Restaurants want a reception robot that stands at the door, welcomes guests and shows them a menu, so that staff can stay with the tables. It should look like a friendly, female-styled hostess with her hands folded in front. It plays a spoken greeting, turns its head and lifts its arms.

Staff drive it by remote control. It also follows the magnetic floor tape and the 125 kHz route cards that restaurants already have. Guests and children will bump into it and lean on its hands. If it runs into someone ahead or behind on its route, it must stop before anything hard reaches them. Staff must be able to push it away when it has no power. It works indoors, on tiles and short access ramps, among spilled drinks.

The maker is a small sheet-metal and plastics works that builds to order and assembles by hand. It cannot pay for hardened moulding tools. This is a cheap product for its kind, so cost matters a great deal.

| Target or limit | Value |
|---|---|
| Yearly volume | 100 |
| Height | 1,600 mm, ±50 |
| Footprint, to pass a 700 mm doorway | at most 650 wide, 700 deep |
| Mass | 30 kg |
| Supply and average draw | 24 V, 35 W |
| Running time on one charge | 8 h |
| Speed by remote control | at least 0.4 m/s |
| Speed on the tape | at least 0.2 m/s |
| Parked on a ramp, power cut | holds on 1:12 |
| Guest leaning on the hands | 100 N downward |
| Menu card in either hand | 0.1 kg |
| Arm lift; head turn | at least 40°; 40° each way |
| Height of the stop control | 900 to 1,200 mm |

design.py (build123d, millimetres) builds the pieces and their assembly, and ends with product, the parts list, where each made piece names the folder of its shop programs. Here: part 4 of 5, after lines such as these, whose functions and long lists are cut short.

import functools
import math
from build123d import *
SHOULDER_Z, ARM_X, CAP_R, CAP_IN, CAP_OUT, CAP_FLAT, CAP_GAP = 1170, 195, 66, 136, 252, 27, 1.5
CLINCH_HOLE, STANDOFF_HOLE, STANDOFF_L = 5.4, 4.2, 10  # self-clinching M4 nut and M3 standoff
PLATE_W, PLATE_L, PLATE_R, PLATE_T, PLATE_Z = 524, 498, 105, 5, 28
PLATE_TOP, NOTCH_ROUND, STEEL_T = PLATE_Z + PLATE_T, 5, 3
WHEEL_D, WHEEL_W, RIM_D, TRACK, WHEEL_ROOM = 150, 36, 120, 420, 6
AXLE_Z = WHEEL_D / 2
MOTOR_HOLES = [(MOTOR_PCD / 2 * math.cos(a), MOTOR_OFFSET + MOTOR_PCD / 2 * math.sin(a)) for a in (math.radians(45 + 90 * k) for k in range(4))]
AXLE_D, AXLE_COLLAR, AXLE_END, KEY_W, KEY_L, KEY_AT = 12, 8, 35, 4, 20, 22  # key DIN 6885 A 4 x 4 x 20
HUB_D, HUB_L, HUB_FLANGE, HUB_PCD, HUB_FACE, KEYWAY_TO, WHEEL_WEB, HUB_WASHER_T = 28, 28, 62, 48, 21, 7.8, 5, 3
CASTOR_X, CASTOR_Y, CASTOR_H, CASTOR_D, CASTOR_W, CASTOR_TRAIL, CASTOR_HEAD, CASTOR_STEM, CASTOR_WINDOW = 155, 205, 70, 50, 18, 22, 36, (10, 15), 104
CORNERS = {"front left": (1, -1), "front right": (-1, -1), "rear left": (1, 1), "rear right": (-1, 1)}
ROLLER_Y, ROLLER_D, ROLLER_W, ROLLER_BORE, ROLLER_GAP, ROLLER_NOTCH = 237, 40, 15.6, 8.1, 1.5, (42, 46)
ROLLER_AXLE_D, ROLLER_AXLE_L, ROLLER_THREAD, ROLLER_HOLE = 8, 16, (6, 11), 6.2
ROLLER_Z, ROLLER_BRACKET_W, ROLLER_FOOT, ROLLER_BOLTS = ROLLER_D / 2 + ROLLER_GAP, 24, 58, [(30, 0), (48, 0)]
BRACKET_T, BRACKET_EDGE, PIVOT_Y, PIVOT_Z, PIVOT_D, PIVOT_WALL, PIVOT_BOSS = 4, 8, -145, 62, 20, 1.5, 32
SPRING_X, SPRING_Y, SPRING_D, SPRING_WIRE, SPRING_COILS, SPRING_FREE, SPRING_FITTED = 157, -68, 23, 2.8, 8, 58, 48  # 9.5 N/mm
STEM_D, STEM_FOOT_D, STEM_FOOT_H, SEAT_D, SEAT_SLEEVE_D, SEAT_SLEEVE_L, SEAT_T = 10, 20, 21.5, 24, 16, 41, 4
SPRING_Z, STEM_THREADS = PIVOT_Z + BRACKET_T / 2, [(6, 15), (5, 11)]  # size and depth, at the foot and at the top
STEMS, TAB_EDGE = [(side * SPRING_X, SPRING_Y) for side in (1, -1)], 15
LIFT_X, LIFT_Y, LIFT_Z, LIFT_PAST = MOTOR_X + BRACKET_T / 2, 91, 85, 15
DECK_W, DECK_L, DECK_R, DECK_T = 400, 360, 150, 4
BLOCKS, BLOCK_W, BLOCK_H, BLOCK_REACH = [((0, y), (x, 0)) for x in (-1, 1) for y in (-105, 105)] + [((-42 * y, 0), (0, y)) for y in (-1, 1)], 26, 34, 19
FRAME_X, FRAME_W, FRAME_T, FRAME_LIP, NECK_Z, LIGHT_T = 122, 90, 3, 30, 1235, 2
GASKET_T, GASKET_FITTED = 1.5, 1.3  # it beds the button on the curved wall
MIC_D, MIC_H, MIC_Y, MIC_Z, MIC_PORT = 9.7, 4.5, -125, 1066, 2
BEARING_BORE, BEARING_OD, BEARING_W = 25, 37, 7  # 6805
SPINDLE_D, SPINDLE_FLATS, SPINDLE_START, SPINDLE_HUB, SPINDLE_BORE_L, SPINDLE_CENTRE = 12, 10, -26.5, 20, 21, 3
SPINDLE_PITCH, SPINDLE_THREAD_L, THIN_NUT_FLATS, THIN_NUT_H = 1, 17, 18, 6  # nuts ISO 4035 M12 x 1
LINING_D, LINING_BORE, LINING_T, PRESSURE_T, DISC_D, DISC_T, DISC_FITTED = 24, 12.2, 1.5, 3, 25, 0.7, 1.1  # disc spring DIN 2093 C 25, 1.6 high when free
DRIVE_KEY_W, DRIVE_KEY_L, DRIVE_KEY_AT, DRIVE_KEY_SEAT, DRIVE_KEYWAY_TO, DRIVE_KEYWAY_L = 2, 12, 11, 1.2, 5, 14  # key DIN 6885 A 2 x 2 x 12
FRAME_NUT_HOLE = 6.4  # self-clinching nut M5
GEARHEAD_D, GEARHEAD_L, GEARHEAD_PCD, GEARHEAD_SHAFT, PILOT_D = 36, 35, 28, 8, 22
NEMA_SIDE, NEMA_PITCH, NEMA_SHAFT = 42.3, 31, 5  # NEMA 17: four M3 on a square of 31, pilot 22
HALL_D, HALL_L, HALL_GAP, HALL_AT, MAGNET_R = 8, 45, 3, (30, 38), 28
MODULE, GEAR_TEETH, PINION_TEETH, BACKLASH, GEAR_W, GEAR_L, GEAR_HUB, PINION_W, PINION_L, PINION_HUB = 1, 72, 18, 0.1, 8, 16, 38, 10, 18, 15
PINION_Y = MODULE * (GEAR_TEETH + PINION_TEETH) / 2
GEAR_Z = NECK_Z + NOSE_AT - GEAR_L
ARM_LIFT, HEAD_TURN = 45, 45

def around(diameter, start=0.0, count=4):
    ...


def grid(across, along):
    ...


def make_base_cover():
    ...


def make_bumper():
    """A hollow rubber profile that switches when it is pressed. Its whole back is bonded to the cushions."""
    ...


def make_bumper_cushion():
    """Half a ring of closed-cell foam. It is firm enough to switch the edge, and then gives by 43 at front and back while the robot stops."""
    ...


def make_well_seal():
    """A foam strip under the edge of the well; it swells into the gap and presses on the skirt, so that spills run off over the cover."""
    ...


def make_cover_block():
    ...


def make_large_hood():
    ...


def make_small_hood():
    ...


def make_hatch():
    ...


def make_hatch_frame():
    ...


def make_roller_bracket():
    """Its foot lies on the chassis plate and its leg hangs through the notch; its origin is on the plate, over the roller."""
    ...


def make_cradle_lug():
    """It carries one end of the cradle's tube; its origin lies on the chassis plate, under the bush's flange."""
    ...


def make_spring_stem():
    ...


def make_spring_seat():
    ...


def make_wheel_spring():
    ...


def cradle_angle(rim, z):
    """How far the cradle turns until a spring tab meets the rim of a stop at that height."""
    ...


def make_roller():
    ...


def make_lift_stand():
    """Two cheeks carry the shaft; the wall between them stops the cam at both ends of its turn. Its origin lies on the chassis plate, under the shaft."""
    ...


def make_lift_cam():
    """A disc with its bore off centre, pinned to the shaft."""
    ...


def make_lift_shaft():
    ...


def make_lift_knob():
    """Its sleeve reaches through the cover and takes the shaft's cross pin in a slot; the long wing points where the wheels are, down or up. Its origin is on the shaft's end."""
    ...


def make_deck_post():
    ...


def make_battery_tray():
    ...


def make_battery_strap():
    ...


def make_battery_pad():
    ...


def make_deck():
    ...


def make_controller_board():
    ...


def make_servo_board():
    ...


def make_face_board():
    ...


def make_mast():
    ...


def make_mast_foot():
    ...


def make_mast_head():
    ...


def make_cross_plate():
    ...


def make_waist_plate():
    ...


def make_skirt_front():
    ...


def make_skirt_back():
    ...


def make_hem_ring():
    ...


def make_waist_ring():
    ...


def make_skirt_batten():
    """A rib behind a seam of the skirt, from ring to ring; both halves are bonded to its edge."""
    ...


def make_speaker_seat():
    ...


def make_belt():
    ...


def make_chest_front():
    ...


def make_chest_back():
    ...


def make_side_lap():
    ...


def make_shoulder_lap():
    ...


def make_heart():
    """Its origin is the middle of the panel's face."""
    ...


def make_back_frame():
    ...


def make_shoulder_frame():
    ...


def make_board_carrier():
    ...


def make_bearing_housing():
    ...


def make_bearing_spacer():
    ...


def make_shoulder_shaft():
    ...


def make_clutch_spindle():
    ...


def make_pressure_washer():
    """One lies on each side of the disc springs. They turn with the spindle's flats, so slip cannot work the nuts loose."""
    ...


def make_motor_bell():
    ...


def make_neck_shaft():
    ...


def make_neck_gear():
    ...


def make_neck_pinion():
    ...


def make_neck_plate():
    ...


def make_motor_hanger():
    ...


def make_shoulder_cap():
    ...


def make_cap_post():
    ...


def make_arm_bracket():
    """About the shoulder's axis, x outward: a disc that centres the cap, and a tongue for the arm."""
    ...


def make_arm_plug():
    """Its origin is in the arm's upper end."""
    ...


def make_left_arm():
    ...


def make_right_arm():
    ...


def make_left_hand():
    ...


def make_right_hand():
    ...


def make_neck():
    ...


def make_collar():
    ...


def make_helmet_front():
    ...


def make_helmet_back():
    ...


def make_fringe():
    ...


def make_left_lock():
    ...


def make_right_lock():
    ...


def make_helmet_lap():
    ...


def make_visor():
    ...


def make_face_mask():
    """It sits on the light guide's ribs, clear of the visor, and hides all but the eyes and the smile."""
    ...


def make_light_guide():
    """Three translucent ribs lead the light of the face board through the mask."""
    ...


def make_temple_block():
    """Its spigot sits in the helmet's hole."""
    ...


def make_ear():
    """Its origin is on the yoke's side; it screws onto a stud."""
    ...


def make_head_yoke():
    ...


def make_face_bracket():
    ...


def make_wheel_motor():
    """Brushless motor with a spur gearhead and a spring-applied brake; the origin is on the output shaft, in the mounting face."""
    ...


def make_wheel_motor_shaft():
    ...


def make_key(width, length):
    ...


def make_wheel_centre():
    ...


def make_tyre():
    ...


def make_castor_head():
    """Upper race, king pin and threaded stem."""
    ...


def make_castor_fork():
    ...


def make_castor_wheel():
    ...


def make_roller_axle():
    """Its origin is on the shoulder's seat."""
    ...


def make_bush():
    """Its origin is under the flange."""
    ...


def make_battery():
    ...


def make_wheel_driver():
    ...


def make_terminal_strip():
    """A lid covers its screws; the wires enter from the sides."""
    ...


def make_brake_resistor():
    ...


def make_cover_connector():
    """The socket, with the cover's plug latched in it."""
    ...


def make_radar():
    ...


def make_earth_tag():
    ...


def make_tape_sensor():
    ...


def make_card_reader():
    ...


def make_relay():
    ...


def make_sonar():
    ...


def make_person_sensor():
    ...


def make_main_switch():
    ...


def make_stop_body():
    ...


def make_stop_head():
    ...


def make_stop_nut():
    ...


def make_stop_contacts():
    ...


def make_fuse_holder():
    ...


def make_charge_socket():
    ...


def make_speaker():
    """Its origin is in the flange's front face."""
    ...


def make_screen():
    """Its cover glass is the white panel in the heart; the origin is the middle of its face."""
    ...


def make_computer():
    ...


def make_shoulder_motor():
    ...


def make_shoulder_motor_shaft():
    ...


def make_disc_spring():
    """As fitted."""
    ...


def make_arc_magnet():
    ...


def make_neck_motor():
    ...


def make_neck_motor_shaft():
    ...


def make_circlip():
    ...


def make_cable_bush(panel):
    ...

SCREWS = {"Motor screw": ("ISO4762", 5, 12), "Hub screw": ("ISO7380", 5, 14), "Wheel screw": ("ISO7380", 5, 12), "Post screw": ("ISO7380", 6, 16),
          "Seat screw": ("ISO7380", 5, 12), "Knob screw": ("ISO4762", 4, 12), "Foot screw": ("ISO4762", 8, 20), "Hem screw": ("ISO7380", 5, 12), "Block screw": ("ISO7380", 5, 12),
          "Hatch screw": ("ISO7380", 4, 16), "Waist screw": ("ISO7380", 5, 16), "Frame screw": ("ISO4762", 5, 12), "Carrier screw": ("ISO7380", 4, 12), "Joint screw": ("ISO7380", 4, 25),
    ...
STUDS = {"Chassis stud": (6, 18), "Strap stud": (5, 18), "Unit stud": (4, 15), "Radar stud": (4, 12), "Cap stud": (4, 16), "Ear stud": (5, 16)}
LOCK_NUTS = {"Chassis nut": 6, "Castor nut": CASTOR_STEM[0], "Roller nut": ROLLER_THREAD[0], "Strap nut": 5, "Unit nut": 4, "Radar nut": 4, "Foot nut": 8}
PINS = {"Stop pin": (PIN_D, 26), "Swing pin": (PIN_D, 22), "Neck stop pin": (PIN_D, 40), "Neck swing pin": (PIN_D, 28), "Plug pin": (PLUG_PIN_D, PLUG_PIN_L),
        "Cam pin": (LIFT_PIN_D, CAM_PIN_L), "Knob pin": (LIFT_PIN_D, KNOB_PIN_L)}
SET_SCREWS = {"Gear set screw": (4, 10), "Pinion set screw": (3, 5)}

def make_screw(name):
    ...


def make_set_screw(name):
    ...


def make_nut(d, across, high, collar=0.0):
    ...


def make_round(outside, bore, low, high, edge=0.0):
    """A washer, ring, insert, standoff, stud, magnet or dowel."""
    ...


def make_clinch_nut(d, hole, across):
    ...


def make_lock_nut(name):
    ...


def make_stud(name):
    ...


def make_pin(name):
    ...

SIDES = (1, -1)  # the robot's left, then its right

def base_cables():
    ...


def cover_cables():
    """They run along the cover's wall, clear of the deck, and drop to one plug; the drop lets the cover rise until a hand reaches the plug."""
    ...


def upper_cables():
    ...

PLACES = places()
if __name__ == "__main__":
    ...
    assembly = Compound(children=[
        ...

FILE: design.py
        *[place * make_cradle_lug() for place in PLACES["Cradle lug"]],  # Cradle lug
        *[place * make_spring_stem() for place in PLACES["Spring stem"]],  # Spring stem
        *[place * make_wheel_spring() for place in PLACES["Wheel spring"]],  # Wheel spring
        *[place * make_spring_seat() for place in PLACES["Spring seat"]],  # Spring seat
        *[place * make_roller_bracket() for place in PLACES["Roller bracket"]],  # Roller bracket
        *[place * make_roller() for place in PLACES["Roller"]],  # Roller
        *[place * make_lift_stand() for place in PLACES["Lift stand"]],  # Lift stand
        *[place * make_lift_cam() for place in PLACES["Lift cam"]],  # Lift cam
        *[place * make_lift_shaft() for place in PLACES["Lift shaft"]],  # Lift shaft
        *[place * make_lift_knob() for place in PLACES["Lift knob"]],  # Lift knob
        *[place * make_battery_tray() for place in PLACES["Battery tray"]],  # Battery tray
        *[place * make_battery_strap() for place in PLACES["Battery strap"]],  # Battery strap
        *[place * make_battery_pad() for place in PLACES["Battery pad"]],  # Battery pad
        *[place * make_deck_post() for place in PLACES["Deck post"]],  # Deck post
        *[place * make_deck() for place in PLACES["Deck"]],  # Deck
        *[place * make_controller_board() for place in PLACES["Controller board"]],  # Controller board
        *[place * make_mast_foot() for place in PLACES["Mast foot"]],  # Mast foot
        *[place * make_mast() for place in PLACES["Mast"]],  # Mast
        *[place * make_waist_plate() for place in PLACES["Waist plate"]],  # Waist plate
        *[place * make_mast_head() for place in PLACES["Mast head"]],  # Mast head
        *[place * make_skirt_front() for place in PLACES["Skirt front"]],  # Skirt front
        *[place * make_skirt_back() for place in PLACES["Skirt back"]],  # Skirt back
        *[place * make_hem_ring() for place in PLACES["Hem ring"]],  # Hem ring
        *[place * make_waist_ring() for place in PLACES["Waist ring"]],  # Waist ring
        *[place * make_skirt_batten() for place in PLACES["Skirt batten"]],  # Skirt batten
        *[place * make_speaker_seat() for place in PLACES["Speaker seat"]],  # Speaker seat
        *[place * make_belt() for place in PLACES["Belt"]],  # Belt
        *[place * make_base_cover() for place in PLACES["Base cover"]],  # Base cover
        *[place * make_bumper_cushion() for place in PLACES["Bumper cushion"]],  # Bumper cushion
        *[place * make_large_hood() for place in PLACES["Large hood"]],  # Large hood
        *[place * make_small_hood() for place in PLACES["Small hood"]],  # Small hood
        *[place * make_cover_block() for place in PLACES["Cover block"]],  # Cover block
        *[place * make_hatch() for place in PLACES["Hatch"]],  # Hatch
        *[place * make_hatch_frame() for place in PLACES["Hatch frame"]],  # Hatch frame
        *[place * make_cross_plate() for place in PLACES["Cross plate"]],  # Cross plate
        *[place * make_shoulder_frame() for place in PLACES["Shoulder frame"]],  # Shoulder frame
        *[place * make_board_carrier() for place in PLACES["Board carrier"]],  # Board carrier
        *[place * make_servo_board() for place in PLACES["Servo board"]],  # Servo board
        *[place * make_bearing_housing() for place in PLACES["Bearing housing"]],  # Bearing housing
        *[place * make_bearing_spacer() for place in PLACES["Bearing spacer"]],  # Bearing spacer
        *[place * make_shoulder_shaft() for place in PLACES["Shoulder shaft"]],  # Shoulder shaft
        *[place * make_clutch_spindle() for place in PLACES["Clutch spindle"]],  # Clutch spindle
        *[place * make_pressure_washer() for place in PLACES["Pressure washer"]],  # Pressure washer
        *[place * make_motor_bell() for place in PLACES["Motor bell"]],  # Motor bell
        *[place * make_arm_bracket() for place in PLACES["Arm bracket"]],  # Arm bracket
        *[place * make_arm_plug() for place in PLACES["Arm plug"]],  # Arm plug
        *[place * make_shoulder_cap() for place in PLACES["Shoulder cap"]],  # Shoulder cap
        *[place * make_cap_post() for place in PLACES["Cap post"]],  # Cap post
        *[place * make_left_arm() for place in PLACES["Left arm"]],  # Left arm
        *[place * make_right_arm() for place in PLACES["Right arm"]],  # Right arm
        *[place * make_left_hand() for place in PLACES["Left hand"]],  # Left hand
        *[place * make_right_hand() for place in PLACES["Right hand"]],  # Right hand
        *[place * make_neck_plate() for place in PLACES["Neck plate"]],  # Neck plate
        *[place * make_neck_shaft() for place in PLACES["Neck shaft"]],  # Neck shaft
        *[place * make_neck_gear() for place in PLACES["Neck gear"]],  # Neck gear
        *[place * make_neck_pinion() for place in PLACES["Neck pinion"]],  # Neck pinion
        *[place * make_motor_hanger() for place in PLACES["Motor hanger"]],  # Motor hanger
        *[place * make_chest_front() for place in PLACES["Chest front"]],  # Chest front
        *[place * make_chest_back() for place in PLACES["Chest back"]],  # Chest back
        *[place * make_side_lap() for place in PLACES["Side lap"]],  # Side lap
        *[place * make_shoulder_lap() for place in PLACES["Shoulder lap"]],  # Shoulder lap
        *[place * make_back_frame() for place in PLACES["Back frame"]],  # Back frame
        *[place * make_heart() for place in PLACES["Heart"]],  # Heart
        *[place * make_neck() for place in PLACES["Neck"]],  # Neck
        *[place * make_collar() for place in PLACES["Collar"]],  # Collar
        *[place * make_head_yoke() for place in PLACES["Head yoke"]],  # Head yoke
        *[place * make_face_bracket() for place in PLACES["Face bracket"]],  # Face bracket
        *[place * make_face_board() for place in PLACES["Face board"]],  # Face board
        *[place * make_light_guide() for place in PLACES["Light guide"]],  # Light guide
        *[place * make_helmet_front() for place in PLACES["Helmet front"]],  # Helmet front
        *[place * make_helmet_back() for place in PLACES["Helmet back"]],  # Helmet back
        *[place * make_fringe() for place in PLACES["Fringe"]],  # Fringe
        *[place * make_left_lock() for place in PLACES["Left lock"]],  # Left lock
        *[place * make_right_lock() for place in PLACES["Right lock"]],  # Right lock
        *[place * make_helmet_lap() for place in PLACES["Helmet lap"]],  # Helmet lap
        *[place * make_visor() for place in PLACES["Visor"]],  # Visor
        *[place * make_face_mask() for place in PLACES["Face mask"]],  # Face mask
        *[place * make_temple_block() for place in PLACES["Temple block"]],  # Temple block
        *[place * make_ear() for place in PLACES["Ear"]],  # Ear
        *[place * make_wheel_motor() for place in PLACES["Wheel motor"]],  # Wheel motor
        *[place * make_wheel_motor_shaft() for place in PLACES["Wheel motor shaft"]],  # Wheel motor shaft
        *[place * make_key(KEY_W, KEY_L) for place in PLACES["Key"]],  # Key
        *[place * make_key(DRIVE_KEY_W, DRIVE_KEY_L) for place in PLACES["Drive key"]],  # Drive key
        *[place * make_wheel_centre() for place in PLACES["Wheel centre"]],  # Wheel centre
        *[place * make_tyre() for place in PLACES["Tyre"]],  # Tyre
        *[place * make_castor_head() for place in PLACES["Castor head"]],  # Castor head
        *[place * make_castor_fork() for place in PLACES["Castor fork"]],  # Castor fork
        *[place * make_castor_wheel() for place in PLACES["Castor wheel"]],  # Castor wheel
        *[place * make_roller_axle() for place in PLACES["Roller axle"]],  # Roller axle
        *[place * make_bush() for place in PLACES["Bush"]],  # Bush
        *[place * make_battery() for place in PLACES["Battery"]],  # Battery
        *[place * make_wheel_driver() for place in PLACES["Wheel driver"]],  # Wheel driver
        *[place * make_relay() for place in PLACES["Relay"]],  # Relay
        *[place * make_terminal_strip() for place in PLACES["Terminal strip"]],  # Terminal strip
        *[place * make_brake_resistor() for place in PLACES["Brake resistor"]],  # Brake resistor
        *[place * make_cover_connector() for place in PLACES["Cover connector"]],  # Cover connector
        *[place * make_radar() for place in PLACES["Radar"]],  # Radar
        *[place * make_earth_tag() for place in PLACES["Earth tag"]],  # Earth tag
        *[place * make_tape_sensor() for place in PLACES["Tape sensor"]],  # Tape sensor
        *[place * make_card_reader() for place in PLACES["Card reader"]],  # Card reader
        *[place * make_cable_bush(LIGHT_T) for place in PLACES["Cable bush"]],  # Cable bush
        *[place * make_cable_bush(DECK_T) for place in PLACES["Deck bush"]],  # Deck bush
        *[place * make_cable_bush(PLATE_T) for place in PLACES["Chassis bush"]],  # Chassis bush
        *[place * make_speaker() for place in PLACES["Speaker"]],  # Speaker
        *[place * make_bumper() for place in PLACES["Bumper"]],  # Bumper
        *[place * make_well_seal() for place in PLACES["Well seal"]],  # Well seal
        *[place * make_sonar() for place in PLACES["Sonar"]],  # Sonar
        *[place * make_person_sensor() for place in PLACES["Person sensor"]],  # Person sensor
        *[place * make_stop_body() for place in PLACES["Stop body"]],  # Stop body
        *[place * make_stop_head() for place in PLACES["Stop head"]],  # Stop head
        *[place * make_round(29.5, 22, -GASKET_T, 0) for place in PLACES["Stop gasket"]],  # Stop gasket
        *[place * make_stop_nut() for place in PLACES["Stop nut"]],  # Stop nut
        *[place * make_stop_contacts() for place in PLACES["Stop contacts"]],  # Stop contacts
        *[place * make_main_switch() for place in PLACES["Main switch"]],  # Main switch
        *[place * make_fuse_holder() for place in PLACES["Fuse holder"]],  # Fuse holder
        *[place * make_charge_socket() for place in PLACES["Charge socket"]],  # Charge socket
        *[place * make_computer() for place in PLACES["Computer"]],  # Computer
        *[place * make_screen() for place in PLACES["Screen"]],  # Screen
        *[place * make_shoulder_motor() for place in PLACES["Shoulder motor"]],  # Shoulder motor
        *[place * make_shoulder_motor_shaft() for place in PLACES["Shoulder motor shaft"]],  # Shoulder motor shaft
        *[place * make_neck_motor() for place in PLACES["Neck motor"]],  # Neck motor
        *[place * make_neck_motor_shaft() for place in PLACES["Neck motor shaft"]],  # Neck motor shaft
        *[place * make_circlip() for place in PLACES["Circlip"]],  # Circlip
        *[place * make_disc_spring() for place in PLACES["Disc spring"]],  # Disc spring
        *[place * make_arc_magnet() for place in PLACES["Arc magnet"]],  # Arc magnet
        *[place * make_round(LINING_D, LINING_BORE, 0, LINING_T) for place in PLACES["Clutch lining"]],  # Clutch lining
        *[place * make_round(MIC_D, 0, -MIC_H, 0, 0.2) for place in PLACES["Microphone"]],  # Microphone
        *[place * make_clinch_nut(4, CLINCH_HOLE, 7.9) for place in PLACES["Clinch nut"]],  # Clinch nut
        *[place * make_clinch_nut(4, CLINCH_HOLE, 7.9) for place in PLACES["Neck nut"]],  # Neck nut
        *[place * make_clinch_nut(5, FRAME_NUT_HOLE, 8.7) for place in PLACES["Frame nut"]],  # Frame nut
        *[place * make_round(HALL_D, 0, -HALL_L, 0, 0.4) for place in PLACES["Home sensor"]],  # Home sensor
        *[place * make_round(HALL_D, 0, -HALL_L, 0, 0.4) for place in PLACES["Angle sensor"]],  # Angle sensor
        *[place * make_round(BEARING_OD, 29, 0, BEARING_W, 0.3) for place in PLACES["Outer ring"]],  # Outer ring
        *[place * make_round(28.8, BEARING_BORE, 0, BEARING_W, 0.3) for place in PLACES["Inner ring"]],  # Inner ring
        *[place * make_round(17, 6.4, 0, HUB_WASHER_T) for place in PLACES["Hub washer"]],  # Hub washer
        *[place * make_round(6, 5, -8, 0) for place in PLACES["Insert"]],  # Insert
        *[place * make_round(6, 5, -8, 0) for place in PLACES["Cover insert"]],  # Cover insert
        *[place * make_round(5, 4, -6, 0) for place in PLACES["Hatch insert"]],  # Hatch insert
        *[place * make_round(5, 4, -6, 0) for place in PLACES["Heart insert"]],  # Heart insert
        *[place * make_round(STANDOFF_HOLE, 3, 0, STANDOFF_L) for place in PLACES["Standoff"]],  # Standoff
        *[place * make_round(6, 0, 0, 3, 0.2) for place in PLACES["Magnet"]],  # Magnet
        *[place * make_pin("Stop pin") for place in PLACES["Stop pin"]],  # Stop pin
        *[place * make_pin("Swing pin") for place in PLACES["Swing pin"]],  # Swing pin
        *[place * make_pin("Neck stop pin") for place in PLACES["Neck stop pin"]],  # Neck stop pin
        *[place * make_pin("Neck swing pin") for place in PLACES["Neck swing pin"]],  # Neck swing pin
        *[place * make_pin("Plug pin") for place in PLACES["Plug pin"]],  # Plug pin
        *[place * make_pin("Cam pin") for place in PLACES["Cam pin"]],  # Cam pin
        *[place * make_pin("Knob pin") for place in PLACES["Knob pin"]],  # Knob pin
        *[place * make_stud("Chassis stud") for place in PLACES["Chassis stud"]],  # Chassis stud
        *[place * make_stud("Strap stud") for place in PLACES["Strap stud"]],  # Strap stud
        *[place * make_stud("Unit stud") for place in PLACES["Unit stud"]],  # Unit stud
        *[place * make_stud("Radar stud") for place in PLACES["Radar stud"]],  # Radar stud
        *[place * make_stud("Cap stud") for place in PLACES["Cap stud"]],  # Cap stud
        *[place * make_stud("Ear stud") for place in PLACES["Ear stud"]],  # Ear stud
        *[place * make_lock_nut("Chassis nut") for place in PLACES["Chassis nut"]],  # Chassis nut
        *[place * make_lock_nut("Castor nut") for place in PLACES["Castor nut"]],  # Castor nut
        *[place * make_lock_nut("Roller nut") for place in PLACES["Roller nut"]],  # Roller nut
        *[place * make_lock_nut("Strap nut") for place in PLACES["Strap nut"]],  # Strap nut
        *[place * make_lock_nut("Unit nut") for place in PLACES["Unit nut"]],  # Unit nut
        *[place * make_lock_nut("Radar nut") for place in PLACES["Radar nut"]],  # Radar nut
        *[place * make_lock_nut("Foot nut") for place in PLACES["Foot nut"]],  # Foot nut
        *[place * make_nut(8, 13, 4) for place in PLACES["Sensor nut"]],  # Sensor nut
        *[place * make_nut(12, THIN_NUT_FLATS, THIN_NUT_H) for place in PLACES["Panel nut"]],  # Panel nut
        *[place * make_nut(SPINDLE_D, THIN_NUT_FLATS, THIN_NUT_H) for place in PLACES["Clutch nut"]],  # Clutch nut
        *[place * make_screw("Motor screw") for place in PLACES["Motor screw"]],  # Motor screw
        *[place * make_screw("Hub screw") for place in PLACES["Hub screw"]],  # Hub screw
        *[place * make_screw("Wheel screw") for place in PLACES["Wheel screw"]],  # Wheel screw
        *[place * make_screw("Post screw") for place in PLACES["Post screw"]],  # Post screw
        *[place * make_screw("Seat screw") for place in PLACES["Seat screw"]],  # Seat screw
        *[place * make_screw("Knob screw") for place in PLACES["Knob screw"]],  # Knob screw
        *[place * make_screw("Carrier screw") for place in PLACES["Carrier screw"]],  # Carrier screw
        *[place * make_screw("Foot screw") for place in PLACES["Foot screw"]],  # Foot screw
        *[place * make_screw("Hem screw") for place in PLACES["Hem screw"]],  # Hem screw
        *[place * make_screw("Cover screw") for place in PLACES["Cover screw"]],  # Cover screw
        *[place * make_screw("Block screw") for place in PLACES["Block screw"]],  # Block screw
        *[place * make_screw("Mast screw") for place in PLACES["Mast screw"]],  # Mast screw
        *[place * make_screw("Cap screw") for place in PLACES["Cap screw"]],  # Cap screw
        *[place * make_screw("Hatch screw") for place in PLACES["Hatch screw"]],  # Hatch screw
        *[place * make_screw("Waist screw") for place in PLACES["Waist screw"]],  # Waist screw
        *[place * make_screw("Frame screw") for place in PLACES["Frame screw"]],  # Frame screw
        *[place * make_screw("Joint screw") for place in PLACES["Joint screw"]],  # Joint screw
        *[place * make_screw("Gearhead screw") for place in PLACES["Gearhead screw"]],  # Gearhead screw
        *[place * make_screw("Arm screw") for place in PLACES["Arm screw"]],  # Arm screw
        *[place * make_screw("Root screw") for place in PLACES["Root screw"]],  # Root screw
        *[place * make_screw("Housing screw") for place in PLACES["Housing screw"]],  # Housing screw
        *[place * make_screw("Lip screw") for place in PLACES["Lip screw"]],  # Lip screw
        *[place * make_screw("Hanger screw") for place in PLACES["Hanger screw"]],  # Hanger screw
        *[place * make_screw("Stepper screw") for place in PLACES["Stepper screw"]],  # Stepper screw
        *[place * make_screw("Neck screw") for place in PLACES["Neck screw"]],  # Neck screw
        *[place * make_screw("Yoke screw") for place in PLACES["Yoke screw"]],  # Yoke screw
        *[place * make_screw("Board screw") for place in PLACES["Board screw"]],  # Board screw
        *[place * make_screw("Guide screw") for place in PLACES["Guide screw"]],  # Guide screw
        *[place * make_screw("Shell screw") for place in PLACES["Shell screw"]],  # Shell screw
        *[place * make_screw("Speaker screw") for place in PLACES["Speaker screw"]],  # Speaker screw
        *[place * make_set_screw("Gear set screw") for place in PLACES["Gear set screw"]],  # Gear set screw
        *[place * make_set_screw("Pinion set screw") for place in PLACES["Pinion set screw"]],  # Pinion set screw
    ])

    def all_of(*names):
        return [f"{name}-{k + 1}" for name in names for k in range(len(PLACES[name]))]

    def some(name, first, last=None):
        return [f"{name}-{k}" for k in range(first, (last or first) + 1)]

    def share(k, *names):
        """The left (0) or right (1) half of the copies of these pieces."""
        return [copy for name in names for copy in some(name, k * len(PLACES[name]) // 2 + 1, (k + 1) * len(PLACES[name]) // 2)]

    def place_of(copy):
        name, _, number = copy.rpartition("-")
        return PLACES[name][int(number) - 1]

    def way_of(copy, sense=1):
        return tuple(round(sense * v, 4) + 0.0 for v in place_of(copy).z_axis.direction)

    def put(copies, way=None, travel=40):
        return [{"put": [copies] if isinstance(copies, str) else copies, **({"from": list(way), "travel": travel} if way else {})}]

    def fit(copies, sense=1, travel=25):
        """Steps for pieces that come in along their own axis."""
        ways = dict.fromkeys(way_of(copy, sense) for copy in copies)
        return [step for way in ways for step in put([copy for copy in copies if way_of(copy, sense) == way], way, travel)]

    def group(name, steps, way, travel):
        return [{"group": name, "steps": steps}, *put("@" + name, way, travel)]

    def made(material, finish, *names):
        return {name: {"folder": name.lower().replace(" ", "_"), "material": material, "finish": finish} for name in names}

    def unit(what, material, finish, grams, *threads):
        return {"bought": what, "material": material, "finish": finish, "grams": grams, **({"threads": list(threads)} if threads else {})}

    def thread(d, pitch, x, y, start, end, male=False):
        return {"male": male, "d": d, "pitch": pitch, "from": [x, y, start], "to": [x, y, end]}

    def pairs(firsts, seconds, how):
        return [[a, b, how] for a, b in zip(firsts, seconds * len(firsts) if len(seconds) == 1 else seconds)]

    ABOVE, BELOW, FRONT, BACK = (0, 0, 1), (0, 0, -1), (0, -1, 0), (0, 1, 0)
    WHITE, PINK, SILVER = "white paint", "#f43f7f paint", "#d6d6d6 paint"
    WHEEL_MOTOR = "brushless gear motor 80 mm, 24 V 60 W 3.8 A, 3000 rpm, Hall sensors, spur gearbox 50:1, 7 N m, with spring-applied brake 24 V 5 W"
    SHOULDER_MOTOR = "NEMA 17 stepper motor 42 x 40, 1.5 A, with planetary gearbox 27:1, 3 N m, 5 N m for a moment, keyed shaft"
    NECK_MOTOR = "NEMA 17 stepper motor 42 x 34 with plug, 1.2 A, 0.26 N m"
    CASTOR = "swivel castor with threaded stem, 50 x 18 rubber, M10 x 15, 40 kg"
    WHEEL = "drive wheel 150 x 36, solid rubber tyre on an aluminium centre, bore 28, 60 kg"
    STOP = "emergency stop button M22, mushroom head, latching, 1 NC 3 A"
    SCREWED_BLOCKS = [block for block, (_, way) in zip(all_of("Cover block"), BLOCKS) if way[0]]
    CRADLE_RANGE = [cradle_angle(STEM_FOOT_D / 2, PLATE_TOP + STEM_FOOT_H), cradle_angle(SEAT_SLEEVE_D / 2, SPRING_Z + SPRING_FITTED - SEAT_SLEEVE_L)]
    LIFT_RANGE = [-LIFT_PAST, 180 + LIFT_PAST]

    def drive_steps(k):
        """A gear motor, its wheel and its lug go onto the cradle."""
        n, out = k + 1, (SIDES[k], 0, 0)
        return [*put([f"Wheel motor-{n}", f"Wheel motor shaft-{n}"], (-SIDES[k], 0, 0)), *fit(share(k, "Motor screw")), *fit(share(k, "Key"), travel=6),
                *put(f"Wheel hub-{n}", out), *fit(share(k, "Hub washer")), *fit(share(k, "Hub screw")), *put([f"Wheel centre-{n}", f"Tyre-{n}"], out), *fit(share(k, "Wheel screw")),
                *group(f"lug {n}", [*put(f"Cradle lug-{n}"), *fit(share(k, "Bush"))], out, 25)]

    def castor_steps(n):
        return group(f"castor {n}", [*put(f"Castor bridge-{n}"), *put([f"Castor head-{n}", f"Castor fork-{n}", f"Castor wheel-{n}"], BELOW), *fit(some("Castor nut", n))], ABOVE, 80)

    def roller_steps(n):
        return group(f"roller {n}", [*put(f"Roller bracket-{n}"), *(step for name in ("Roller", "Roller axle", "Roller nut") for step in fit(some(name, n), travel=30))], ABOVE, 45)

    def clutch_steps(k):
        washers = share(k, "Pressure washer")
        return [step for copy in (washers[0], *share(k, "Disc spring"), washers[1], *share(k, "Clutch nut")) for step in put(copy, (SIDES[k], 0, 0), 30)]

    def bearing_steps(n):
        """A housing with its two bearings, their spacer and two stop pins. The shaft is pressed in later, with the far inner ring on the anvil."""
        inner, outer = ([f"Outer ring-{k}", f"Inner ring-{k}"] for k in (2 * n - 1, 2 * n))
        return [*put(f"Bearing housing-{n}"), *fit(inner, -1, 10), *fit(some("Bearing spacer", n), travel=30), *fit(outer, 1, 10), *fit(share(n - 1, "Stop pin") if n < 3 else all_of("Neck stop pin"), travel=18)]

    def shoulder_steps(k):
        """The gear motor goes in from inside the frame; the joint, built and set on the bench, from outside."""
        n, side, out, inward = k + 1, ("Left", "Right")[k], (SIDES[k], 0, 0), (-SIDES[k], 0, 0)
        return [
            {"group": f"{side} motor", "steps": [*put([f"Shoulder motor-{n}", f"Shoulder motor shaft-{n}"]), *fit(share(k, "Drive key"), travel=6), *fit(share(k, "Motor bell"), travel=30), *fit(share(k, "Gearhead screw"))]},
            {"put": [f"@{side} motor"], "path": [[-30 * SIDES[k], 0, 0], [0, 0, 120]]},
            *group(f"{side} joint", [
                *bearing_steps(n), *group(f"{side} shaft", [*put(f"Shoulder shaft-{n}"), *fit(some("Swing pin", n), travel=20)], out, 45), *put(f"Circlip-{n}", inward, 10),
                *put(f"Clutch lining-{2 * n - 1}", inward, 10), *put(f"Clutch lining-{2 * n}", out, 10), *put(f"Clutch spindle-{n}", inward, 85), *clutch_steps(k)], out, 50),
            *fit(share(k, "Joint screw"), travel=50)]

    def arm_steps(k):
        n, side, out, inward = k + 1, ("Left", "Right")[k], (SIDES[k], 0, 0), (-SIDES[k], 0, 0)
        hand_way = tuple(round(v, 4) for v in place_of(f"{side} hand-1").x_axis.direction)
        return [
            *group(f"{side} limb", [
                *put(f"Arm bracket-{n}"), *fit(share(k, "Cap stud"), -1), *put(f"Arc magnet-{n}", inward),
                *group(f"{side} arm", [*put(f"{side} arm-1"), *fit(share(k, "Arm plug"), travel=30), *fit(share(k, "Plug pin"), travel=10)], BELOW, 40),
                *fit(share(k, "Root screw")), *put(f"{side} hand-1", hand_way, 20)], out, 50),
            *fit(share(k, "Arm screw")), *fit(share(k, "Cap post"))]

    product = {
        "name": "Restaurant greeter robot",
        "yearly": 100,
        "pieces": {
            **made("mild steel S235", "dark grey paint", "Mast foot", "Mast", "Waist plate", "Mast head", "Motor bracket", "Pivot tube", "Spring tab"),  # powder coat
            **made("mild steel S235", "zinc steel", "Castor bridge", "Cradle lug", "Roller bracket"),
            **made("mild steel S235", "blackened steel", "Pressure washer"),
            **made("steel DC01", "zinc steel", "Battery tray", "Battery strap"),
            **made("stainless steel 303", "stainless steel", "Clutch spindle"),
            **made("spring steel", "spring steel", "Wheel spring"),
            **made("aluminium 6061-T6", "aluminium", "Wheel hub", "Spring stem", "Deck post", "Bearing housing", "Shoulder shaft", "Motor bell", "Neck shaft", "Arm plug", "Bearing spacer", "Cap post", "Lift shaft"),
            **made("aluminium 5052-H32", "aluminium", "Chassis plate", "Deck", "Cross plate", "Shoulder frame", "Board carrier", "Neck plate", "Motor hanger", "Head yoke", "Face bracket", "Arm bracket", "Radar bracket"),
            **made("acetal (POM)", "white plastic", "Spring seat", "Neck gear"),
            **made("acetal (POM)", "black plastic", "Roller", "Lift cam"),
            **made("brass C360", "brass", "Neck pinion"),
            **made("foam", "black foam", "Battery pad"),
            **made("foam", "#7d2836 foam", "Bumper cushion"),
            **made("PETG", "grey plastic", "Lift stand", "Lift knob"),
            **made("FR4", "green plastic", "Controller board", "Servo board"),
            **made("FR4", "black plastic", "Face board"),
            **made("ABS", WHITE, "Skirt front", "Skirt back", "Chest front", "Chest back", "Neck", "Helmet front", "Left hand", "Right hand"),
            **made("ABS", PINK, "Base cover", "Hatch", "Heart", "Shoulder cap", "Ear"),
            **made("PETG", PINK, "Belt", "Collar"),
            **made("ABS", SILVER, "Helmet back", "Fringe"),
            **made("resin", SILVER, "Left lock", "Right lock"),
            **made("ABS", "grey plastic", "Large hood", "Small hood"),
            **made("ABS", "white plastic", "Hem ring", "Waist ring", "Speaker seat", "Cover block", "Temple block", "Skirt batten", "Side lap", "Shoulder lap"),
            **made("ABS", "black plastic", "Face mask"),
            **made("PETG", "white plastic", "Hatch frame", "Back frame", "Helmet lap"),
            **made("PA6", WHITE, "Left arm", "Right arm"),
            **made("acrylic", "#707074 clear", "Visor"),
            **made("resin", "white plastic", "Light guide"),
            "Wheel motor": unit(WHEEL_MOTOR, "die-cast aluminium", "blue paint", 2140, *(thread(5, 0.8, x, y, 0, -12) for x, y in MOTOR_HOLES)),
            "Wheel motor shaft": unit(WHEEL_MOTOR, "steel C45", "ground steel", 80, thread(5, 0.8, 0, 0, AXLE_END, AXLE_END - 13)),
            "Key": unit("parallel key DIN6885 A 4 x 4 x 20, steel C45", "steel C45", "bright steel", 2.4),
            "Drive key": unit("parallel key DIN6885 A 2 x 2 x 12, steel C45", "steel C45", "bright steel", 0.36),
            "Wheel centre": unit(WHEEL, "aluminium", "aluminium", 215),
            "Tyre": unit(WHEEL, "rubber", "black rubber", 255),
            "Castor head": unit(CASTOR, "zinc steel", "zinc steel", 37, thread(CASTOR_STEM[0], 1.5, 0, 0, 0, CASTOR_STEM[1], True)),
            "Castor fork": unit(CASTOR, "zinc steel", "zinc steel", 57),
            "Castor wheel": unit(CASTOR, "rubber", "grey", 32),
            "Roller axle": unit("shoulder screw ISO 7379 8 x 16, M6", "steel 4140", "blackened steel", 13, thread(ROLLER_THREAD[0], 1, 0, 0, -2.6, -ROLLER_THREAD[1], True)),
            "Bush": unit("flanged plain bush 20 x 23 x 16.5, flange 30, plastic", "filled pa6 with solid lubricant", "dark grey plastic", 3),
            "Battery": unit("lithium battery pack 24 V 15 Ah, 20 A, with protection circuit, thermistor and a charging port fused at 4 A", "lithium cells in a plastic case", "blue plastic", 2500),
            "Wheel driver": unit("brushless motor driver 24 V 8 A, Hall input", "aluminium", "black paint", 160),
            "Relay": unit("sealed changeover relay 24 V coil, 30 A, in a waterproof socket, with mounting tab", "pa6", "black plastic", 50),
            "Brake resistor": unit("braking resistor 6.8 ohm 60 W in an aluminium case", "aluminium", "aluminium", 55),
            "Cover connector": unit("keyed and latching connector, 16 poles, 9 A a pole, socket with mounting ears and its plug", "pa6", "white plastic", 25),
            "Radar": unit("obstacle radar module 60 GHz, 120 x 80 degrees, 0.05 to 3 m, for use behind a plastic wall, 5 V 1.5 W, serial output", "ABS", "black plastic", 25),
            "Terminal strip": unit("barrier terminal strip with cover, 6 poles, 25 A", "pa6", "black plastic", 40),
            "Earth tag": unit("bare ring terminal 2.5 mm2, M4", "copper, tinned", "tin", 1.2),
            "Tape sensor": unit("magnetic guide tape sensor, 8 channels, 24 V 1 W, 3 V outputs", "ABS", "black plastic", 70),
            "Card reader": unit("RFID card reader 125 kHz, 24 V 1 W, TTL output", "ABS", "black plastic", 50),
            "Cable bush": unit("nylon snap bushing for a 22 mm hole, bore 19, panel to 2 mm", "pa6", "black plastic", 2),
            "Deck bush": unit("nylon snap bushing for a 22 mm hole, bore 19, panel to 4 mm", "pa6", "black plastic", 2),
            "Chassis bush": unit("nylon snap bushing for a 22 mm hole, bore 19, panel to 6 mm", "pa6", "black plastic", 2),
            "Speaker": unit("loudspeaker 3 inch, square frame, 4 ohm, 10 W", "zinc steel", "black paint", 178),
            "Bumper": unit("pressure-sensitive safety edge 25 x 8 with 8k2 end resistor and lead, made to length", "rubber EPDM", "#7d2836 rubber", 348),
            "Well seal": unit("self-adhesive closed-cell foam sealing strip, EPDM, sold by the metre", "foam EPDM", "dark grey foam", 12),
            "Microphone": unit("electret microphone 9.7 mm, sold with lead and plug, -44 dB", "aluminium", "aluminium", 0.6),
            "Sonar": unit("ultrasonic distance sensor 40 kHz, snap-in 19 mm, 5 V", "ABS", PINK, 12),
            "Person sensor": unit("infrared person and distance sensor with lens, snap-in 19 mm, 5 V", "PC", "white plastic", 6),
            "Stop body": unit(STOP, "pa6", "yellow plastic", 14, thread(22, 1.5, 0, 0, -13, -0.5, True)),
            "Stop head": unit(STOP, "pa6", "red plastic", 14),
            "Stop gasket": unit(STOP, "rubber NBR", "black rubber", 0.6),
            "Stop nut": unit(STOP, "pa6", "grey plastic", 4, thread(22, 1.5, 0, 0, 0, 6)),
            "Stop contacts": unit(STOP, "pa6", "grey plastic", 17),
            "Main switch": unit("round rocker switch, hole 23, on-off, 16 A 250 V", "pa6", "black plastic", 8.5),
            "Fuse holder": unit("panel fuse holder M12 with a slow 10 A fuse 5 x 20", "bakelite", "black plastic", 7, thread(12, 1, 0, 0, -14, 0, True)),
            "Charge socket": unit("DC charging socket M12 for a 5.5 x 2.5 plug, 29.4 V 3 A", "pa6, glass-filled", "black plastic", 2.6, thread(12, 1, 0, 0, -14, 0, True)),
            "Computer": unit("interface computer with Bluetooth, microphone input and audio amplifier, 5 V 5 W", "FR4", "green plastic", 60),
            "Screen": unit("touch screen module 5 inch with a bonded, white-masked cover glass 128 x 122, 5 V 2 W", "glass", "white plastic", 165),
            "Shoulder motor": unit(SHOULDER_MOTOR, "laminated steel", "black paint", 480, *(thread(3, 0.5, x, y, 0, -6) for x, y in around(GEARHEAD_PCD, 45))),
            "Shoulder motor shaft": unit(SHOULDER_MOTOR, "steel C45", "ground steel", 15),
            "Neck motor": unit(NECK_MOTOR, "laminated steel", "black paint", 216, *(thread(3, 0.5, x, y, 0, -4.5) for x, y in grid(NEMA_PITCH, NEMA_PITCH))),
            "Neck motor shaft": unit(NECK_MOTOR, "stainless steel 303", "ground steel", 5),
            "Home sensor": unit("Hall switch M8 x 45, 5 V", "brass", "nickel", 12, thread(8, 1, 0, 0, -HALL_L, 0, True)),
            "Angle sensor": unit("absolute Hall angle sensor M8 x 45 for an arc magnet, 5 V, analogue output", "brass", "nickel", 12, thread(8, 1, 0, 0, -HALL_L, 0, True)),
            "Arc magnet": unit("arc magnet of bonded ferrite for an angle sensor, 110 degrees, 8 x 2", "bonded ferrite", "dark grey plastic", 5),
            "Clutch lining": unit("friction lining washer 24 x 12.2 x 1.5 for a torque limiter, dry", "phenolic friction lining", "brown plastic", 0.9),
            "Disc spring": unit("disc spring of series C, 25 x 12.2 x 0.7, 1.6 high when free, 540 N as fitted", "spring steel 51CrV4", "phosphated, dark grey", 2.05),
            "Circlip": unit("shaft circlip DIN 471 25 x 1.2, groove 23.9 x 1.3", "spring steel", "blackened spring steel", 1.8),
            "Hub washer": unit("thick washer DIN 6340 M6, 17 x 6.4 x 3, hardened", "steel C45", "blackened steel", 4.6),
            **{name: {"bought": size} for name, size in {
                "Outer ring": "BEARING 6805", "Inner ring": "BEARING 6805", "Clinch nut": "CLINCH M4", "Neck nut": "CLINCH M4", "Frame nut": "CLINCH M5", "Standoff": "STANDOFF M3x10",
                "Insert": "INSERT M5x8", "Cover insert": "INSERT M5x8", "Hatch insert": "INSERT M4x6", "Heart insert": "INSERT M4x6",
                "Magnet": "MAGNET 6x3", "Sensor nut": "ISO4035 M8x1", "Panel nut": "ISO4035 M12x1", "Clutch nut": "ISO4035 M12x1"}.items()},
            **{name: {"bought": f"ISO2338 {d}x{length}"} for name, (d, length) in PINS.items()},
            **{name: {"bought": f"STUD M{d}x{length}"} for name, (d, length) in STUDS.items()},
            **{name: {"bought": f"ISO10511 M{d}"} for name, d in LOCK_NUTS.items()},
            **{name: {"bought": f"{standard} {'' if standard == 'TAPPING' else 'M'}{d}x{length}"} for name, (standard, d, length) in SCREWS.items()},
            **{name: {"bought": f"ISO4026 M{d}x{length}"} for name, (d, length) in SET_SCREWS.items()},
        },
        "bodies": {
            "frame": ["Chassis plate-1"],
            **{f"{side} wheel": share(k, "Wheel motor shaft", "Key", "Wheel hub", "Wheel centre", "Tyre", "Hub washer", "Hub screw", "Wheel screw") for k, side in enumerate(("left", "right"))},
            "cradle": all_of("Pivot tube", "Motor bracket", "Spring tab", "Wheel motor", "Motor screw"),
            **{f"{corner} {body}": [f"{piece}-{n}"] for n, corner in enumerate(CORNERS, 1) for body, piece in (("fork", "Castor fork"), ("castor", "Castor wheel"))},
            "front roller": ["Roller-1"], "rear roller": ["Roller-2"], "lift": all_of("Lift shaft", "Lift cam", "Cam pin", "Knob pin", "Lift knob", "Knob screw"),
            **{f"{side.lower()} arm": [f"{side} arm-1", f"{side} hand-1", *share(k, "Shoulder cap", "Cap stud", "Cap post", "Cap screw", "Arm bracket", "Arc magnet", "Arm screw", "Arm plug", "Plug pin", "Root screw", "Shoulder shaft", "Swing pin"),
                                       *share(k, "Shoulder motor shaft", "Drive key", "Clutch spindle", "Clutch lining", "Pressure washer", "Disc spring", "Clutch nut"),
                                       *some("Inner ring", 2 * k + 1, 2 * k + 2), f"Bearing spacer-{k + 1}", f"Circlip-{k + 1}"] for k, side in enumerate(("Left", "Right"))},
            "head": [*all_of("Neck shaft", "Neck gear", "Gear set screw", "Head yoke", "Face bracket", "Yoke screw", "Face board", "Light guide", "Guide screw", "Face mask", "Helmet front", "Helmet back", "Helmet lap", "Fringe",
                             "Left lock", "Right lock", "Visor", "Temple block", "Ear stud", "Ear", "Neck swing pin", "Magnet"),
                     *some("Inner ring", 5, 6), "Bearing spacer-3", "Circlip-3", *some("Insert", 13, 14), *some("Clinch nut", 9, 12), *some("Shell screw", 9, 12), *some("Standoff", 13, 16)],
            "pinion": all_of("Neck pinion", "Neck motor shaft", "Pinion set screw"),
        },
        "joins": [
            *pairs(["Mast foot-1", "Waist plate-1", "Mast head-1"], ["Mast-1"], "weld"),  # MIG fillets
            *pairs(all_of("Motor bracket", "Spring tab"), ["Pivot tube-1"], "weld"), *pairs(all_of("Spring tab"), all_of("Motor bracket"), "weld"),  # MIG fillets on the inner side, in a jig
            *pairs(all_of("Chassis stud", "Strap stud", "Unit stud"), ["Chassis plate-1"], "press"), *pairs(all_of("Radar stud"), ["Radar bracket-1"], "press"), *pairs(all_of("Ear stud"), ["Head yoke-1"], "press"),
            *pairs(all_of("Standoff"), ["Deck-1"] * 4 + ["Board carrier-1"] * 8 + ["Face bracket-1"] * 4, "press"),
            *pairs(all_of("Clinch nut"), ["Shoulder frame-1"] * 4 + ["Board carrier-1"] * 4 + ["Head yoke-1"] * 4, "press"),
            *pairs(all_of("Frame nut", "Neck nut", "Cap stud"), ["Shoulder frame-1"] * 4 + ["Neck plate-1"] * 4 + ["Arm bracket-1"] * 2 + ["Arm bracket-2"] * 2, "press"),
            # The knurled inserts are melted in with a hot tip
            *pairs(all_of("Insert"), ["Hem ring-1"] * 6 + all_of("Cover block") + all_of("Ear"), "press"), *pairs(all_of("Hatch insert"), ["Hatch frame-1"], "press"),
            *pairs(all_of("Cover insert"), SCREWED_BLOCKS, "press"), *pairs(all_of("Heart insert"), ["Heart-1"], "press"),
            *pairs(all_of("Bush"), all_of("Cradle lug"), "press"), ["Magnet-1", "Neck gear-1", "press"], *pairs(all_of("Plug pin"), ["Arm plug-1"] * 2 + ["Arm plug-2"] * 2, "press"),
            *pairs(all_of("Outer ring"), [housing for housing in all_of("Bearing housing") for _ in range(2)], "press"),
            # The inner rings have a light j5 fit and are held, with their spacer, between the shaft's collar and its circlip
            *pairs(all_of("Inner ring"), [shaft for shaft in all_of("Shoulder shaft", "Neck shaft") for _ in range(2)], "press"),
            *pairs(all_of("Stop pin", "Neck stop pin"), [housing for housing in all_of("Bearing housing") for _ in range(2)], "press"),
            *pairs(all_of("Swing pin", "Neck swing pin"), all_of("Shoulder shaft", "Neck shaft"), "press"),
            *pairs(all_of("Cam pin", "Knob pin"), ["Lift shaft-1"], "press"),
            *pairs(all_of("Circlip"), all_of("Shoulder shaft", "Neck shaft"), "snap"),
            *pairs(all_of("Clutch lining"), [shaft for shaft in all_of("Shoulder shaft") for _ in range(2)], "glue"),  # epoxy; the linings rub on steel only
            *pairs(all_of("Chassis bush", "Deck bush", "Cable bush"), all_of("Chassis plate", "Deck", "Board carrier", "Motor hanger"), "snap"),
            *pairs(all_of("Sonar", "Person sensor"), ["Base cover-1"], "snap"), ["Main switch-1", "Hatch-1", "snap"],
            *pairs(all_of("Hatch frame", "Large hood", "Small hood", "Bumper cushion", "Well seal"), ["Base cover-1"], "glue"), *pairs(all_of("Bumper cushion"), ["Bumper-1"], "glue"),
            *pairs(all_of("Hem ring", "Waist ring", "Skirt batten", "Skirt back"), ["Skirt front-1"], "glue"), *pairs(all_of("Hem ring", "Waist ring", "Skirt batten", "Speaker seat"), ["Skirt back-1"], "glue"),
            *pairs(all_of("Heart", "Side lap", "Shoulder lap"), ["Chest front-1"], "glue"), ["Microphone-1", "Heart-1", "glue"], ["Back frame-1", "Chest back-1", "glue"], ["Collar-1", "Neck-1", "glue"],
            ["Screen-1", "Heart-1", "glue"], ["Battery pad-1", "Battery strap-1", "glue"],  # double-sided tape, which peels off for service
            *pairs(all_of("Arm plug", "Left hand", "Right hand"), all_of("Left arm", "Right arm") * 2, "glue"),
            *pairs(all_of("Arc magnet"), all_of("Arm bracket"), "glue"), ["Face mask-1", "Light guide-1", "glue"],
            *pairs(all_of("Fringe", "Left lock", "Right lock", "Helmet lap", "Visor", "Temple block"), ["Helmet front-1"] * 7 + ["Helmet back-1"] * 2, "glue"),
        ],
        "joints": [
            {"name": "cradle", "type": "hinge", "on": "frame", "moves": "cradle", "at": [0, PIVOT_Y, PIVOT_Z], "axis": [1, 0, 0], "holds_by": "load", "range": CRADLE_RANGE},  # the wheels sink where the floor falls away
            *({"name": f"{name} wheel", "type": "hinge", "on": "cradle", "moves": f"{name} wheel", "at": [side * TRACK / 2, 0, AXLE_Z], "axis": [1, 0, 0]} for name, side in zip(("left", "right"), SIDES)),
            *(joint for name, (x, y) in CORNERS.items() for joint in (
                {"name": f"{name} swivel", "type": "hinge", "on": "frame", "moves": f"{name} fork", "at": [x * CASTOR_X, y * CASTOR_Y, CASTOR_H], "axis": [0, 0, 1]},
                {"name": f"{name} castor", "type": "hinge", "on": f"{name} fork", "moves": f"{name} castor", "at": [x * CASTOR_X, y * CASTOR_Y + CASTOR_TRAIL, CASTOR_D / 2], "axis": [1, 0, 0]})),
            *({"name": f"{name} roller", "type": "hinge", "on": "frame", "moves": f"{name} roller", "at": [0, y, ROLLER_Z], "axis": [1, 0, 0]} for name, y in (("front", -ROLLER_Y), ("rear", ROLLER_Y))),
            {"name": "wheel lift", "type": "hinge", "on": "frame", "moves": "lift", "at": [LIFT_X, LIFT_Y, LIFT_Z], "axis": [0, -1, 0], "range": LIFT_RANGE},  # down, the cam hangs by its weight; up, the cradle presses it on its stop
            {"name": "left shoulder", "type": "hinge", "on": "frame", "moves": "left arm", "at": [FRAME_X, 0, SHOULDER_Z], "axis": [-1, 0, 0], "range": [0, ARM_LIFT]},
            {"name": "right shoulder", "type": "hinge", "on": "frame", "moves": "right arm", "at": [-FRAME_X, 0, SHOULDER_Z], "axis": [-1, 0, 0], "range": [0, ARM_LIFT],
             "after": {"left shoulder": ARM_LIFT}},  # the left hand lies over the right one, which may follow it at any height; the servo board reads both angles and keeps it below
            {"name": "head turn", "type": "hinge", "on": "frame", "moves": "head", "at": [0, 0, NECK_Z], "axis": [0, 0, 1], "range": [-HEAD_TURN, HEAD_TURN]},
            {"name": "pinion", "type": "hinge", "on": "frame", "moves": "pinion", "at": [0, PINION_Y, GEAR_Z], "axis": [0, 0, 1]},
        ],
        "stops": [*({"joint": "cradle", "at": angle, "between": ["Spring tab-1", stop]} for angle, stop in zip(CRADLE_RANGE, ("Spring stem-1", "Spring seat-1"))),
                  *({"joint": "wheel lift", "at": angle, "between": ["Lift cam-1", "Lift stand-1"]} for angle in LIFT_RANGE)],
        "followers": [{"joint": "cradle", "between": ["Motor bracket-1", "Lift cam-1"], "pushed": True}],  # the cradle stands on its wheels until the cam lifts it
        "springs": [{"copy": spring, "from": ["cradle", [*stem, SPRING_Z]], "to": ["frame", [*stem, SPRING_Z + SPRING_FITTED]]} for spring, stem in zip(all_of("Wheel spring"), STEMS)],
        "couples": [{"follows": "pinion", "drive": "head turn", "ratio": -GEAR_TEETH / PINION_TEETH, "between": ["Neck pinion-1", "Neck gear-1"]}],
        "rolls": {"along": [0, -1, 0], "wheels": [["left wheel", "Tyre-1"], ["right wheel", "Tyre-2"], *([f"{corner} castor", f"Castor wheel-{n}"] for n, corner in enumerate(CORNERS, 1))]},
        "drives": [
            *({"joint": f"{side} wheel", "by": share(k, "Wheel motor", "Wheel motor shaft"), "rated": 7, "peak": 8, "speed": 360, "brake": True} for k, side in enumerate(("left", "right"))),
            *({"joint": f"{side} shoulder", "by": share(k, "Shoulder motor", "Shoulder motor shaft"), "rated": 3, "peak": 3.5, "speed": 30, "brake": False} for k, side in enumerate(("left", "right"))),
            {"joint": "head turn", "by": ["Neck motor-1", "Neck motor shaft-1"], "rated": 0.5, "peak": 0.9, "speed": 45, "brake": False},
        ],
        "tools": [{"on": hand, "at": [round(v) for v in (place_of(hand) * Pos(50, 0, 0)).position], "payload_kg": 0.1} for hand in all_of("Left hand", "Right hand")],
        # 24 V battery rail: battery, 10 A fuse, main switch, terminal strip; it feeds the controller (2 A fuse), the floor sensors and, through the loom, the servo board.
        # 24 V drive rail, 9 A: from the relay to both wheel drivers (each limited to 4 A) and, through a 3 A fuse and the loom, to the stepper drivers (0.9 A a phase for a shoulder, 1.2 A for the neck).
        # 24 V coil rail, 0.5 A: through the stop button on the back of the chest, by way of servo board and loom, to the relay's coil and both wheel brakes. The button cuts every drive and applies the brakes
        # while the logic stays on; the controller checks that the drive rail falls.
        # To push it away, staff turn the knob at the back up: the wheels leave the floor and it rolls on its four castors.
        # Stopped or switched off, the relay's rest contact lays the 6.8 ohm resistor across the drive rail. The motors feed it through their drivers' diodes: it slows the wheels until the brakes bite,
        # and raised arms sink at 20 degrees a second onto their stop pins. A suppressor diode covers the changeover. There are no fans.
        # 5 V, 1 A on the controller: its processor, which also takes the remote control's radio, the radar that looks ahead and, through the cover's one plug, the four sonars and the person sensor.
        # The bumper is a safety edge on the same plug. A window comparator watches its 8k2 resistor: at a touch or a broken lead its own transistor opens the return of the relay's coil and of the brakes,
        # whatever the processor does. The processor reads the edge too, opens a second transistor in series with each, and waits for the remote control before it drives again.
        # The robot drives only with both arms down, and turns on the spot with its wheels at 0.1 m/s.
        # On its tape it runs at 0.2 m/s and stops in 16 (30 ms, then 2 m/s2), or in 30 down a wet ramp, within the cushion's 43; but down a ramp the folded hands still reach a person before the edge does. It takes 0.47 m/s only while the remote control's key is held and the radar sees 1 m free;
        # backward, 0.15. Ordinary starts and stops stay under 1.2 m/s2.
        # 5 V, 2 A on the servo board: its processor, the shoulders' two angle sensors, the neck's home sensor, the face board (through the hollow neck shaft) and the computer, which feeds screen, loudspeaker and microphone.
        # Each wheel motor has one cable for its phases and Hall sensors to its driver, and each driver one signal cable to the controller. Only sockets of the same use take the same plug.
        # The battery's minus is bonded to a stud of its own on the chassis plate. The charging socket goes to the battery's own fused port. The battery's current takes two poles each way in the cover's plug.
        # A cable of several cores is drawn to one of its terminals; plugs, ties and the strip's links are left out
        "cables": base_cables() + cover_cables() + upper_cables(),
        # Nuts with nylon inserts lock the chassis; screws in turning parts and in plain tapped holes are set with medium thread locker.
        # Service: with four screws out, the lift's knob off and its plug pulled, the base cover lifts 300 and, turned a quarter, rests on the skirt's flare; that frees battery, drivers, wheels and controller.
        # With the wheel lift up, a wheel comes off sideways by its four screws.
        # The chest's back (four screws) frees the servo board and the four screws of the chest's front, which is drawn forward, unplugged and frees the computer; the screen stays in the heart.
        # A cap comes off by two screws and shows the clutch's nuts; its arm comes off by four more, and the joint and its motor by four behind that. Under the neck plate four screws free the upper body; then skirt and base cover come right off.
        "order": [
            *put("Chassis plate-1"), *fit(all_of("Chassis stud", "Strap stud", "Unit stud"), -1),
            *(step for k, block in enumerate(all_of("Cover block")) for step in group(f"block {k + 1}", [
                *put(block), *fit([f"Insert-{7 + k}"]), *fit([insert for insert, seat in zip(all_of("Cover insert"), SCREWED_BLOCKS) if seat == block])], ABOVE, 10)),
            *fit(all_of("Block screw")), *put(all_of("Spring stem"), ABOVE), *fit(some("Post screw", 1, 2)),
            *fit(all_of("Chassis bush")), *put(all_of("Tape sensor", "Card reader"), BELOW), *fit(all_of("Unit nut")[-4:]),
            *(step for n in range(1, len(CORNERS) + 1) for step in castor_steps(n)), *roller_steps(1), *roller_steps(2),
            *group("lift", [*put("Lift stand-1"), *put("Lift cam-1", ABOVE, 60), *put("Lift shaft-1", BACK), *fit(all_of("Cam pin", "Knob pin"), travel=30)], ABOVE, 20), *fit(all_of("Strap nut")[:2]),
            *group("cradle", [*put("Pivot tube-1"), *put("Motor bracket-1", (1, 0, 0), 25), *put("Motor bracket-2", (-1, 0, 0), 25), *put(all_of("Spring tab"), BACK, 10), *drive_steps(0), *drive_steps(1)], ABOVE, 140),
            *fit(all_of("Chassis nut")), *group("radar", [*put("Radar bracket-1"), *fit(all_of("Radar stud"), -1), *fit(all_of("Radar"), travel=15), *fit(all_of("Radar nut"), travel=12)], ABOVE, 20),
            *put(all_of("Wheel spring"), ABOVE, 50), *put(all_of("Spring seat"), ABOVE, 45), *fit(all_of("Seat screw")),
            *put(all_of("Wheel driver", "Relay", "Terminal strip", "Brake resistor", "Cover connector", "Battery tray"), ABOVE), *put("Earth tag-1", ABOVE), *fit(all_of("Unit nut")[:-4]), *put("Battery-1", ABOVE),
            *group("strap", [*put("Battery strap-1"), *put("Battery pad-1", BELOW)], ABOVE, 125), *fit(all_of("Strap nut")[2:]),
            *group("column", [
                *put("Deck-1"), *fit(some("Standoff", 1, 4), -1), *put(all_of("Deck post"), BELOW), *fit(some("Post screw", 7, 10)),
                *group("mast", [*put("Mast-1"), *put("Waist plate-1", ABOVE, 150), *put("Mast head-1", ABOVE), *put("Mast foot-1", BELOW)], ABOVE, 30),
                *fit(all_of("Foot screw")), *fit(all_of("Foot nut")), *fit(all_of("Deck bush")), *put("Controller board-1", BELOW), *fit(some("Board screw", 1, 4)),
                *group("skirt", [
                    *put("Hem ring-1"), *fit(some("Insert", 1, 6)), *put("Skirt front-1", FRONT, 180), *put("Waist ring-1", BACK, 90), *put(all_of("Skirt batten"), BACK, 10),
                    *group("skirt back", [*put("Skirt back-1"), *fit(["Speaker seat-1"], -1), *fit(["Speaker-1"], -1), *fit(all_of("Speaker screw"))], BACK, 180)], ABOVE, 870),
                *fit(all_of("Hem screw"))], ABOVE, 150),
            *fit(some("Post screw", 3, 6)),
